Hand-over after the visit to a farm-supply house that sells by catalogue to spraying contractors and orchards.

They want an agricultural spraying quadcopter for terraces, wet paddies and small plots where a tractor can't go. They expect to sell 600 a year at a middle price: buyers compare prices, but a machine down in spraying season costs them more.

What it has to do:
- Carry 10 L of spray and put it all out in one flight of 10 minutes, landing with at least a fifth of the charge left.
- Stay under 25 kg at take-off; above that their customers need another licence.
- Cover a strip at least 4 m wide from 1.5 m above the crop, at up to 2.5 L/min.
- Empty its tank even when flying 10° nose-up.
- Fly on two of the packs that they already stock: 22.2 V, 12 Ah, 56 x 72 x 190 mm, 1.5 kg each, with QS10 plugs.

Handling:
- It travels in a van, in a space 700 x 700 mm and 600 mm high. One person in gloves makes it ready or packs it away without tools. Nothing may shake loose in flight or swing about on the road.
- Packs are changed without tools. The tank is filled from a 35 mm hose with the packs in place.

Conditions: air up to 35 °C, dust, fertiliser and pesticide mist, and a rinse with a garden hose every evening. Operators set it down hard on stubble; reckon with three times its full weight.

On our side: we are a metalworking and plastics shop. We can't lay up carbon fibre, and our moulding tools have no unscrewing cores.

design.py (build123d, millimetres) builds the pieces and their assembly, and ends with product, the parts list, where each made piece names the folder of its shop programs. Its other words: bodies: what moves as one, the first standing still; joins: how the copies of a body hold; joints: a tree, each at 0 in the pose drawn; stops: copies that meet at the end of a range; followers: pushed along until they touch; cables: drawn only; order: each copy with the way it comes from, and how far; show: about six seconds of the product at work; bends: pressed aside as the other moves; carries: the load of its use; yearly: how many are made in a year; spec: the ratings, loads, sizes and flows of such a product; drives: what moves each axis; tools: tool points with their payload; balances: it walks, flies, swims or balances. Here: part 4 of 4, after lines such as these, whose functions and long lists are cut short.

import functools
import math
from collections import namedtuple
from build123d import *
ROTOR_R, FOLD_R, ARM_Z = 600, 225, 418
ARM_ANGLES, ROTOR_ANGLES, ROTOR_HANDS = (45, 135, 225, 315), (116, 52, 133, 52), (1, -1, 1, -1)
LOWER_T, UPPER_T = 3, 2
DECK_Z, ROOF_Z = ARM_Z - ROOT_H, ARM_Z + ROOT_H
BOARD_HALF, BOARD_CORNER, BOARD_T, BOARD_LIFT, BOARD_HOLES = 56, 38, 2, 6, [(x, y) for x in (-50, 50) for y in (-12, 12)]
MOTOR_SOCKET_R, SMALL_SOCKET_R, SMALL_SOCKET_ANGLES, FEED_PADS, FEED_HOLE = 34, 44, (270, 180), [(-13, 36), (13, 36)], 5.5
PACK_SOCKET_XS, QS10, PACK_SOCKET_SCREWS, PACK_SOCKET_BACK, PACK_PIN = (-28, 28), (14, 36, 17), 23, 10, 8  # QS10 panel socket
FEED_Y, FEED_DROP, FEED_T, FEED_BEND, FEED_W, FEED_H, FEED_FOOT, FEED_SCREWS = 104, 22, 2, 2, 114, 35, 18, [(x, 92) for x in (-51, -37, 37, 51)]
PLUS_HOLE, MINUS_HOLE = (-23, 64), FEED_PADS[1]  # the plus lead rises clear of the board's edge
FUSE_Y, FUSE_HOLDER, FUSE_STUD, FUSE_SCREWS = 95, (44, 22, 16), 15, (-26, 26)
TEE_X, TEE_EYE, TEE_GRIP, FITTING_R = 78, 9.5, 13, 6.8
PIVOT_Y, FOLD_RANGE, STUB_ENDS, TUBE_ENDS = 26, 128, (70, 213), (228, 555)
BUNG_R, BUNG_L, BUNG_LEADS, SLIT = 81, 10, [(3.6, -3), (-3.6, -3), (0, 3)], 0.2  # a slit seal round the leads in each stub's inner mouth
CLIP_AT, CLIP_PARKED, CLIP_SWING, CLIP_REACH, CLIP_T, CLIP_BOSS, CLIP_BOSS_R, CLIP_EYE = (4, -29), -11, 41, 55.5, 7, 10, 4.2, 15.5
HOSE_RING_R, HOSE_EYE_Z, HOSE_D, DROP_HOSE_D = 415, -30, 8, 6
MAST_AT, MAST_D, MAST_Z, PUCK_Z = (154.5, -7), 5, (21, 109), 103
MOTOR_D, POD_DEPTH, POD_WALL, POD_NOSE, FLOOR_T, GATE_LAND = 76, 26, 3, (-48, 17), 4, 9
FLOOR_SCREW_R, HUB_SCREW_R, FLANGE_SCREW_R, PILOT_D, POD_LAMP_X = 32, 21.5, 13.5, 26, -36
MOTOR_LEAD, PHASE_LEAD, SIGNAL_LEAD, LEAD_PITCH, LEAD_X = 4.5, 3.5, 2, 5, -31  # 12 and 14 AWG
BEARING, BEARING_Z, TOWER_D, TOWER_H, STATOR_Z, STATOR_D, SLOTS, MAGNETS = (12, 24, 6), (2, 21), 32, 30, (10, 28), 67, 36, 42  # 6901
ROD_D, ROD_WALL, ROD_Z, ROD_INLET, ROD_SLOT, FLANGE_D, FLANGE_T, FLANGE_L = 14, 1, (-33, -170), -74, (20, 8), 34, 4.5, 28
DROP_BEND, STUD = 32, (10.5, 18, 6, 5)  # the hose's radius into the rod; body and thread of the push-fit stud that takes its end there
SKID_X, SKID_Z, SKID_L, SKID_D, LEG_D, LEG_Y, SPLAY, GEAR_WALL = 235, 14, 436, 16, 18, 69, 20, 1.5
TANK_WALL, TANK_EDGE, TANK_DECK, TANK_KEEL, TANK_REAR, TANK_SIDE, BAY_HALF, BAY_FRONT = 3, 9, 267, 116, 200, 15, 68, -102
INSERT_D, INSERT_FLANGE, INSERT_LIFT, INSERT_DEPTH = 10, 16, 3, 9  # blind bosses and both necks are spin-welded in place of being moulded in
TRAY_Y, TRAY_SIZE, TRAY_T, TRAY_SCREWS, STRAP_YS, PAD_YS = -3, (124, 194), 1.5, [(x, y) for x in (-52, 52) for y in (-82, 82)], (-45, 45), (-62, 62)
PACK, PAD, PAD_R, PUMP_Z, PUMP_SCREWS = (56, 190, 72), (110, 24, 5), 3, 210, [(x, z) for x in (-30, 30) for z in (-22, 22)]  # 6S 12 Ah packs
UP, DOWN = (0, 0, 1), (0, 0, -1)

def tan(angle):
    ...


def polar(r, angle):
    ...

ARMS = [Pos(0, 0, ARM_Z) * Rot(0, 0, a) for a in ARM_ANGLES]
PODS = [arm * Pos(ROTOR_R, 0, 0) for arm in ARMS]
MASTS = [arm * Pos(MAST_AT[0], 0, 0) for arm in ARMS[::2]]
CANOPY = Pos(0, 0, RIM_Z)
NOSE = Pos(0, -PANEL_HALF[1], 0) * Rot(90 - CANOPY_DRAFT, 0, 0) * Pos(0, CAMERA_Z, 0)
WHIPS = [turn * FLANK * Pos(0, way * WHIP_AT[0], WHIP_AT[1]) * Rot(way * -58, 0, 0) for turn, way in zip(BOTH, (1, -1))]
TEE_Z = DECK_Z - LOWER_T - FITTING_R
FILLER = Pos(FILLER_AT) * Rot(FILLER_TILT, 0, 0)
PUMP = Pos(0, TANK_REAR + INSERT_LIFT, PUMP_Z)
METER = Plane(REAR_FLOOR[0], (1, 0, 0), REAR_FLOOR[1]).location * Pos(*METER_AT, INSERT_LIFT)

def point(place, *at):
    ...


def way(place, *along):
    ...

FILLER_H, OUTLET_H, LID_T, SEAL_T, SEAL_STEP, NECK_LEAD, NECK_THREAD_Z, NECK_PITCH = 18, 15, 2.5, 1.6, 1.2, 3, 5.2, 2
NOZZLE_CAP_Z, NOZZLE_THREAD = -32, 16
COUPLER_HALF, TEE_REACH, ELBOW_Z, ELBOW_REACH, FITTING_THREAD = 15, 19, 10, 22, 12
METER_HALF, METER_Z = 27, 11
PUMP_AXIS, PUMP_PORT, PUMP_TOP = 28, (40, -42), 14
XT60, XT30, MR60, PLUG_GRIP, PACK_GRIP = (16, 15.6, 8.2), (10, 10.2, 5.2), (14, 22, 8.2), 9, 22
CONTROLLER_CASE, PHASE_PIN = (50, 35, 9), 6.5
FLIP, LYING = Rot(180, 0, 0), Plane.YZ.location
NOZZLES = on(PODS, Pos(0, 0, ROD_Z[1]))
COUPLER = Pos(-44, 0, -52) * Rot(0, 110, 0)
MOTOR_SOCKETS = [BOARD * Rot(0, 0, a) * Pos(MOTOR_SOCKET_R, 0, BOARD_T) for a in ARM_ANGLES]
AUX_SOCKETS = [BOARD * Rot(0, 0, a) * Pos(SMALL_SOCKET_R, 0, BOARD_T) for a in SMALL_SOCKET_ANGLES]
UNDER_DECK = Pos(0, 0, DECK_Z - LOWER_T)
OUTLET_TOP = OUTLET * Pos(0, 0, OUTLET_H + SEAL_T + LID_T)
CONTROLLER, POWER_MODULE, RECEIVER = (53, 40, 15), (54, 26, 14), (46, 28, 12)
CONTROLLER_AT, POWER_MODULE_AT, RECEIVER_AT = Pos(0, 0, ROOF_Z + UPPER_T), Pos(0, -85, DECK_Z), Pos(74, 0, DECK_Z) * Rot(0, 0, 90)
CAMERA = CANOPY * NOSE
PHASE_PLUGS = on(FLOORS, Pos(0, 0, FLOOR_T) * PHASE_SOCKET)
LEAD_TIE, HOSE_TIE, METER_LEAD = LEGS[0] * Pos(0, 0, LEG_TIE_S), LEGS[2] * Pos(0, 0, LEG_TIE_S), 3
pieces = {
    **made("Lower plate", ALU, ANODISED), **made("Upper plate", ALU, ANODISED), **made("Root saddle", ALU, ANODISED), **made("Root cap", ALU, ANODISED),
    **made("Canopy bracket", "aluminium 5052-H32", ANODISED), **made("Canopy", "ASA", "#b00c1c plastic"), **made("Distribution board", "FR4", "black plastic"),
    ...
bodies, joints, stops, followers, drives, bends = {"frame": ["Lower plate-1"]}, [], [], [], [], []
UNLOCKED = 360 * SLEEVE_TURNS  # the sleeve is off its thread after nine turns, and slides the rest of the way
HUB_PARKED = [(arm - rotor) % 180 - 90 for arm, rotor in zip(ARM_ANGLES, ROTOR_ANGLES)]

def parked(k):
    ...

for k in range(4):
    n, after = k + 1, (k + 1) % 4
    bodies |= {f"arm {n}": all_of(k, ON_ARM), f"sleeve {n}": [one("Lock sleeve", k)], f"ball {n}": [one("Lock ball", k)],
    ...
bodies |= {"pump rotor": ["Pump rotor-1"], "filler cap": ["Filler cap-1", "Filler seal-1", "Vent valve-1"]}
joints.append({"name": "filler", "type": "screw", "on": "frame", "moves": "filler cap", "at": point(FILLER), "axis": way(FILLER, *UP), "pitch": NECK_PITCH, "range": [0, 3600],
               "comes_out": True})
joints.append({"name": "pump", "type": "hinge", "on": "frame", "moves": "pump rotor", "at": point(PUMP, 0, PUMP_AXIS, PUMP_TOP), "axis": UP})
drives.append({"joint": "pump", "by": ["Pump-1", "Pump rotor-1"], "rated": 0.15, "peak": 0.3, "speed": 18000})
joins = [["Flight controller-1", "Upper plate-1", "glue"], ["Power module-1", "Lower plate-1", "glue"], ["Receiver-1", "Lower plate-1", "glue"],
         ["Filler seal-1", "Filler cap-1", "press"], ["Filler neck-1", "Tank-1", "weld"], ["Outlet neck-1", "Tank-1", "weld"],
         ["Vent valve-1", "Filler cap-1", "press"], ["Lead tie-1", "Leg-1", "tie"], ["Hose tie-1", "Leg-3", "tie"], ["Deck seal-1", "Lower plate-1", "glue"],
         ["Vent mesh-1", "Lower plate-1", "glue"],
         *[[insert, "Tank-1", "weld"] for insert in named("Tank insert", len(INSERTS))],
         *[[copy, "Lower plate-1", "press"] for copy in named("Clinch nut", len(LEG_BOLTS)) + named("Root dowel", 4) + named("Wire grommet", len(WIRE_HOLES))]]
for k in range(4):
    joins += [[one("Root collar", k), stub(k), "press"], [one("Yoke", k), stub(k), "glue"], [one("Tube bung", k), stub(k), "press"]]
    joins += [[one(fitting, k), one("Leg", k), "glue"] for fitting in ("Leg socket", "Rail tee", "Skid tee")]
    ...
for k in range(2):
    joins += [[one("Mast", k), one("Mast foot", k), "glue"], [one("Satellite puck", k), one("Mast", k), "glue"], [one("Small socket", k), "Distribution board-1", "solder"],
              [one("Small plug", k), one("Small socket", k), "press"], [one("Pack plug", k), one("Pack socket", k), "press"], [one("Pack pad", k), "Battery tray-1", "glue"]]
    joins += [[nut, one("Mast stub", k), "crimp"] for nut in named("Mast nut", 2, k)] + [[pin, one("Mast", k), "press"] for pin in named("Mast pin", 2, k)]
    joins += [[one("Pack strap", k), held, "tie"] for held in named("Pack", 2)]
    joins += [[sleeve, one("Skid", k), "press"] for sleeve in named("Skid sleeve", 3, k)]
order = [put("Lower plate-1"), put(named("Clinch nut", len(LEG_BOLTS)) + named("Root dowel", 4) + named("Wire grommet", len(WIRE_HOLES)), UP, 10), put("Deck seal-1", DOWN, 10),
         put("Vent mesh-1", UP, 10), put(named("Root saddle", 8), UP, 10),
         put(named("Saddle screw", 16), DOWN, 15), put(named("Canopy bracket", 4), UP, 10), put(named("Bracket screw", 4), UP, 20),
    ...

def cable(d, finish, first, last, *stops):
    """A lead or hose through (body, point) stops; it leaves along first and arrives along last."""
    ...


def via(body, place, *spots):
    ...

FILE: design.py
def fixed(*spots):
    return [("frame", at) for at in spots]


def arc(body, place, r, angles):
    return via(body, place, *[(*polar(r, a), 0) for a in angles])


def upright_arc(at, toward, angles):
    """A pack lead's bend in the upright plane toward a point; it is plumb at its start, 180 degrees."""
    ahead = Vector(*toward, at[2]) - Vector(at)
    return arc("frame", Plane(at, ahead, ahead.cross(Vector(UP))).location * Pos(PACK_BEND, 0), PACK_BEND, angles)


def along_arm(k, y, z, phase):
    """Through the bung and the hinge, then four loose turns that slide in the arm tube: they pay out the 55 that folding takes, and the 30 for the pod's floor."""
    turns = [(262 + 15 * i, *polar(min(10.5, 4 + 3 * i, 55 - 3 * i), phase + 90 * i)) for i in range(18)]
    return via("frame", ARMS[k], *[(r, y, z) for r in (BUNG_R - 2, BUNG_R + BUNG_L + 2, STUB_ENDS[1] - 12)]) + via(f"arm {k + 1}", ARMS[k], (240, y, z), *turns)


def slack(x, y, start, turn, quarters):
    """Two loose turns, which let the canopy lift clear and be laid aside."""
    return [("frame", point(Pos(x, y, ROOF_Z - 7 + i), *polar(13, start + turn * 90 * i), 0)) for i in range(quarters + 1)]


def through_deck(x, y):
    """Down through a wire grommet."""
    return fixed((x, y, DECK_Z + 5), (x, y, DECK_Z - LOWER_T - 5))


def down_leg(tie, x, y=0):
    return via("frame", tie, (x - 5, y, 20), (x, y, 3), (x, y, -3), (x - 1, y, -12))


# Rails and leads, inside the covers
# 44.4 V: two 6S packs in series (300 A), through two QS10 plugs (the isolator; 180 A, 300 A peak), the 175 A time-lag fuse and 8 AWG to the distribution board (216 A).
#   It draws 68 A in hover when full, 29 A when empty, 177 A at full thrust, and 216 A for seconds with all four controllers at their limit; the fuse bears that for minutes.
#   Motors 1 to 4: XT60, 12 AWG, 80 A controller in the pod, which measures its own current and limits it to 54 A; three phase leads on an MR60 plug; sensorless, no brake.
#   Pump: XT30 behind a 4 A fuse on the board, 1.4 A, its own driver. Power module: XT30 behind a 4 A fuse, 0.7 A.
# Battery watch: the power module measures the bus at its XT30, and the link between the packs by a sense lead with 10 k at its start, so each pack's voltage is known.
#   It reports both to the flight controller by CAN, in its 5 V lead; each speed controller reports its current, heat and speed by CAN, in its signal lead, and the charge used is their sum.
#   At 3.6 V a cell in either pack, or with 77 % used, the transmitter warns and the aircraft returns; at 3.5 V or 85 % it lands. Nothing in a pack opens the string in flight.
#   A spraying flight of 10 minutes falls from 3000 W to 1300 W as the tank empties, and takes 360 of the 533 Wh, or about 400 with pump, electronics and the overrun in mass. Balance leads and thermistors plug into the charger.
# 12 V, 1 A, from the power module: camera and head lamps, through the receiver's video lead.
# 5 V, 3 A, from the power module: flight controller, and from it the receiver, both pucks and the flow meter. Each pod lamp hangs on its speed controller.
# The flight controller's PWM leads reach the four speed controllers and the pump. The transmitter disarms them; the aircraft has no stop button.
PACK_LEAD, PACK_REAR, FUSE_TOP = 6.5, TRAY_Y + PACK[1] / 2, DECK_Z + FUSE_HOLDER[2]
PACK_BEND, PACK_LOOP = 3 * PACK_LEAD, 24
LUG_WAY = Vector(-FUSE_STUD - PLUS_HOLE[0], FUSE_Y - PLUS_HOLE[1]).normalized() + Vector(0, 0, -tan(40))  # the plus lead meets the fuse's stud in an angled ring lug
PINS = [point(UNDER_DECK, x + d, FEED_Y - PACK_SOCKET_BACK, -FEED_DROP) for x in PACK_SOCKET_XS for d in (-PACK_PIN, PACK_PIN)]
RED, LEAD, HOSE = "red rubber", "black rubber", "#e2e0d8 plastic"
EAST, WEST, AFT, FORE = (1, 0, 0), (-1, 0, 0), (0, 1, 0), (0, -1, 0)
BOARD_TOP, PORT_Z, PLUG_END = DECK_Z + BOARD_LIFT + BOARD_T, ROOF_Z + UPPER_T + CONTROLLER[2] / 2, QS10[0] + PACK_GRIP
PORT_X, PUMP_Y = CONTROLLER[0] / 2 - 3, TANK_REAR + INSERT_LIFT + PUMP_AXIS
cables = []
for k, (arm, pod) in enumerate(zip(ARMS, PODS)):
    body, out, sx, sy = f"arm {k + 1}", way(arm, 1, 0, 0), math.copysign(1, way(arm, 1, 0, 0)[0]), math.copysign(1, way(arm, 1, 0, 0)[1])
    for (y, z), phase, colour in zip(BUNG_LEADS, (-40, 200), (RED, LEAD)):
        cables.append(cable(MOTOR_LEAD, colour, out, out, *via("frame", MOTOR_SOCKETS[k], (XT60[0] + PLUG_GRIP, y, XT60[2] / 2)), *along_arm(k, y, z, phase),
                            *via(body, pod, (-62, 0.7 * y, y / 2 - 2), (-45, 1.4 * y, -8.5), (-22, 2.4 * y, -21))))
    cables.append(cable(SIGNAL_LEAD, LEAD, (sx, 0, 0), out, *fixed((sx * PORT_X, sy * 12, PORT_Z), (sx * 42, sy * 13, ROOF_Z + 1), (sx * 44, sy * 28, ARM_Z + 8)),
                        *along_arm(k, *BUNG_LEADS[2], 80), *via(body, pod, (-62, -3, 3), (-45, 0, -7), (-22, 0, -23))))
    for i in (-1, 0, 1):  # a loop, by which the floor comes down
        y, bend = -i * LEAD_PITCH, 15.5 + 5 * i
        loop = PHASE_PLUGS[k] * Pos(MR60[0] + PLUG_GRIP, i * PHASE_PIN - bend, MR60[2] / 2)
        cables.append(cable(PHASE_LEAD, LEAD, out, UP, *arc(body, loop, bend, range(90, -91, -45)),
                            *via(body, pod, (-15.5 - 2.3 * i, -17 - 2.5 * i, -14), (LEAD_X + 3.5, y - 6, -12.5), (LEAD_X, y, -4), (LEAD_X, y, STATOR_Z[0] - 3))))
    cables.append(cable(1.2, LEAD, way(pod, *WEST), DOWN, *via(body, pod, (-22, 3.5, -24), (-31, 3, -22.5), (POD_LAMP_X, 0, -POD_DEPTH))))
    side = -sx * sy
    cables.append(cable(HOSE_D, HOSE, (0, sy, 0), way(pod * COUPLER, *UP), *fixed((sx * TEE_X, sy * TEE_REACH, TEE_Z), (sx * 95, sy * 40, 379), (sx * 128, sy * 50, 366)),
                        *via("frame", arm, (170, side * 44, -60), (235, 12 + side * 16, -52 - side * 8)),
                        *via(body, arm, (340, 3 + side * 4, -42 - side * 5), (HOSE_RING_R - 18, 0, HOSE_EYE_Z), (HOSE_RING_R, 0, HOSE_EYE_Z), (HOSE_RING_R + 18, 0, HOSE_EYE_Z)),
                        *via(body, pod * COUPLER, (0, 0, -COUPLER_HALF))))
    cables.append(cable(DROP_HOSE_D, HOSE, way(pod * COUPLER, *UP), DOWN, *via(body, pod * COUPLER, (0, 0, COUPLER_HALF)),
                        *arc(body, pod * Pos(-DROP_BEND, 0, ROD_INLET - DROP_BEND / 2) * Rot(90, 0, 0), DROP_BEND, range(70, -1, -14)),
                        *via(body, pod, (0, 0, ROD_INLET - DROP_BEND), (0, 0, ROD_Z[1] + STUD[1]))))

for k, x in enumerate(PACK_SOCKET_XS):
    for d, colour in ((-PACK_PIN, RED), (PACK_PIN, LEAD)):  # a free loop, which rolls aft as the plug is pulled
        loop = UNDER_DECK * Pos(x + d, FEED_Y + PLUG_END, -FEED_DROP - PACK_LOOP) * LYING
        cables.append(cable(PACK_LEAD, colour, AFT, FORE, *via("frame", loop, (PACK_REAR - FEED_Y - PLUG_END, -PACK_LOOP, 0)), *arc("frame", loop, PACK_LOOP, range(-90, 91, 30))))
    s, mast = (1, -1)[k], MASTS[k]
    cables.append(cable(2.4, LEAD, DOWN, (-s, 0, 0), *via("frame", mast, (-8, MAST_AT[1] - 12, PUCK_Z), (-3, -23, 45), (-4, -25, -12)),
                        *fixed((s * 128, s * 40, 378), (s * 108, s * 10, 374)), *through_deck(s * 101, s * 3)[::-1],
                        *fixed((s * 80, s * 4, 424), (s * 52, s * 4, 432), (s * 40, s * 4, ROOF_Z + 6), (s * PORT_X, s * 4, PORT_Z))))
    cables.append(cable(HOSE_D, HOSE, (s, 0, 0), (s, 0, 0), *fixed((s * TEE_REACH, 0, TEE_Z), (s * (TEE_X - TEE_REACH), 0, TEE_Z))))
    cables.append(cable(1, RED if k else LEAD, FORE, FORE, *via("frame", AUX_SOCKETS[0], (XT30[0] + PLUG_GRIP, s * 2.5, XT30[2] / 2)),
                        *via("frame", POWER_MODULE_AT, (s * 2.5, POWER_MODULE[1] / 2, 10.2))))
    cables.append(cable(1.6, RED if k else LEAD, WEST, EAST, *via("frame", AUX_SOCKETS[1], (XT30[0] + PLUG_GRIP, s * 1.2, XT30[2] / 2)),
                        *fixed((-86, -s * 1.2, 411)), *through_deck(-96.5, -s * 1.2), *fixed((-98 + s, 35, 366)), *down_leg(HOSE_TIE, -9.6, s * 4.6),
                        *fixed((-104 - s, 120, 294), (-88 - s, TANK_REAR - 4, 290), (-62 - s, TANK_REAR + 18, 260), (-22, PUMP_Y + s * 2, PUMP_Z + 6))))
cables += [
    cable(PACK_LEAD, RED, FORE, LUG_WAY, *fixed(PINS[0]), *upright_arc((*PLUS_HOLE, PINS[0][2] + PACK_BEND), (PINS[0][0], 85), range(270, 179, -30)),
          *upright_arc((*PLUS_HOLE, DECK_Z + 1), (-FUSE_STUD, FUSE_Y), range(180, 89, -30)), *fixed((-FUSE_STUD, FUSE_Y, FUSE_TOP))),
    cable(PACK_LEAD, RED, UP, DOWN, *upright_arc((FUSE_STUD, FUSE_Y, FUSE_TOP), FEED_PADS[0], range(180, 89, -30)),
          *upright_arc((*FEED_PADS[0], FUSE_TOP), (FUSE_STUD, FUSE_Y), range(90, 181, 30)), *fixed((*FEED_PADS[0], BOARD_TOP))),
    cable(PACK_LEAD, LEAD, FORE, AFT, *arc("frame", Pos(0, *PINS[1][1:]), PINS[2][0], range(180, 361, 30))),
    cable(PACK_LEAD, LEAD, FORE, UP, *fixed(PINS[3], (32, 75, PINS[3][2])), *upright_arc((*MINUS_HOLE, PINS[3][2] + PACK_BEND), (32, 75), range(270, 179, -30)),
          *fixed((*MINUS_HOLE, DECK_Z + BOARD_LIFT))),
    cable(1.2, RED, FORE, FORE, *fixed((*PINS[2][:2], PINS[2][2] + 5), (12, 62, 380), (8.3, 37, 387), (8.3, 35, DECK_Z - 1), (7, 27, DECK_Z + 3), (7, -50, DECK_Z + 3)),
          *via("frame", POWER_MODULE_AT, (16, POWER_MODULE[1] / 2, 5))),
    cable(2.4, LEAD, UP, AFT, *via("frame", POWER_MODULE_AT, (-10, 0, POWER_MODULE[2])), *fixed((-10, -62, 428), (-10, -45, ROOF_Z + 1), (-10, -CONTROLLER[1] / 2, PORT_Z))),
    cable(2, LEAD, UP, DOWN, *via("frame", POWER_MODULE_AT, (12, 0, POWER_MODULE[2])), *fixed((14, -55, 424), (48, -14, 424)), *via("frame", RECEIVER_AT, (-12, 6, RECEIVER[2]))),
    cable(2, LEAD, way(NOSE, *DOWN), DOWN, *via("frame", CAMERA, (0, 4, 0)), *fixed((-4, -103, 416)), *slack(0, -88, 180, -1, 8), *fixed((-4, -66, 424), (46, -8, 420)),
          *via("frame", RECEIVER_AT, (-5, 6, RECEIVER[2]))),
    cable(2, LEAD, EAST, DOWN, *fixed((PORT_X, -2, PORT_Z), (42, -2, ROOF_Z + 2), (56, -1, 424)), *via("frame", RECEIVER_AT, (2, 6, RECEIVER[2]))),
    cable(1.2, LEAD, UP, EAST, *via("frame", RECEIVER_AT, (16, -6, RECEIVER[2])), *fixed((75, 2, 427)), *slack(88, 0, 270, 1, 9), *fixed((100, 30, 430), (100, 50, 412)),
          *via("frame", CANOPY * WHIPS[0], (-7, 0, 0))),
    cable(1.2, LEAD, UP, WEST, *via("frame", RECEIVER_AT, (9, 6, RECEIVER[2])), *fixed((40, 10, 420), (-55, -8, 424)), *slack(-88, 0, 270, -1, 9),
          *fixed((-100, 30, 430), (-100, 50, 412)), *via("frame", CANOPY * WHIPS[1], (-7, 0, 0))),
    cable(1.6, LEAD, WEST, EAST, *fixed((-PORT_X, 3, PORT_Z), (-43, 3, ROOF_Z + 1), (-80, 3, 418)), *through_deck(-100, 3), *fixed((-102, 35, 364)),
          *down_leg(HOSE_TIE, -8.2, -5.8), *fixed((-100, 120, 294), (-84, TANK_REAR - 4, 290), (-58, TANK_REAR + 18, 260), (-22, PUMP_Y, PUMP_Z))),
    cable(METER_LEAD, LEAD, EAST, way(METER, -1, -1, 0), *fixed((PORT_X, -7, PORT_Z), (43, -7, ROOF_Z + 1), (84, -4, 422)), *through_deck(98, -3), *fixed((98, -36, 364)),
          *down_leg(LEAD_TIE, -(LEG_D + METER_LEAD) / 2), *fixed((130, -96, 292), (146, -94, 245), (138, -50, 170), (122, 60, 124)), *via("frame", METER, (12, 12, METER_Z))),
    cable(HOSE_D, HOSE, EAST, AFT, *via("frame", OUTLET_TOP, (ELBOW_REACH, 0, ELBOW_Z)), *fixed((85, -40, 91), (108, 20, 104)), *via("frame", METER, (0, METER_HALF, METER_Z))),
    cable(HOSE_D, HOSE, AFT, WEST, *via("frame", METER, (0, -METER_HALF, METER_Z)), *fixed((78, TANK_REAR + 4, 154)), *via("frame", PUMP, (PUMP_PORT[0], PUMP_AXIS, PUMP_PORT[1]))),
    cable(HOSE_D, HOSE, WEST, FORE, *via("frame", PUMP, (-PUMP_PORT[0], PUMP_AXIS, PUMP_PORT[1])),
          *fixed((-72, PUMP_Y + 4, 197), (-88, PUMP_Y - 4, 258), (-108, TANK_REAR - 16, 293), (-118, 100, 297), (-116, 76, 305)),
          *down_leg(HOSE_TIE, -(LEG_D + HOSE_D + 1) / 2)[::-1],
          *fixed((-78, 64, 368), (-52, 50, 381)), *arc("frame", Pos(-3 * HOSE_D, TEE_REACH, TEE_Z), 3 * HOSE_D, range(90, -1, -30)))]

SPIN = {f"rotor {k + 1}": 1080 * ROTOR_HANDS[k] + HUB_PARKED[k] for k in range(4)}
product = {
    "name": "Agricultural spraying quadcopter, 10 L",
    "yearly": 600,
    "pieces": pieces, "bodies": bodies, "joins": joins, "joints": joints, "stops": stops, "followers": followers, "bends": bends, "drives": drives, "cables": cables, "order": order,
    "balances": True,
    "tools": [{"on": "Tank-1", "at": [0, 24, 210], "payload_kg": 10}],
    "carries": [{"on": ["Tank-1"], "newtons": 98}, {"on": ["Battery tray-1"], "newtons": 90}],  # the liquid, and both packs in a landing of 3 g
    "show": [{"move": {**SPIN, "pump": 2160}, "seconds": 3, "steady": True},
             {"move": {name: angle for k in range(4) for name, angle in parked(k).items() if name.startswith("blade")}, "seconds": 0.8},
             {"move": {name: angle for n in range(1, 5) for name, angle in ((f"lock {n}", UNLOCKED), (f"clip {n}", -CLIP_SWING))}, "seconds": 0.8},
             {"move": {f"fold {n}": FOLD_RANGE for n in range(1, 5)}, "seconds": 1.8}],
    "spec": {"grams": 12000, "volts": 44.4, "watts": 3000, "run_hours": 0.17, "loads": [{"on": "Pod base-1", "newtons": 108, "way": UP}],
             "flows": [{"of": "water", "bar": 0.03, "in": point(FILLER, 0, 0, FILLER_H - 4), "out": point(OUTLET_TOP, ELBOW_REACH - 2, 0, ELBOW_Z), "bore": 6},
                       {"of": "water", "bar": 3, "in": point(NOZZLES[0], 0, 0, STUD[1] - 2), "out": point(NOZZLES[0], 0, 0, NOZZLE_CAP_Z - 20), "bore": 1}]},
}
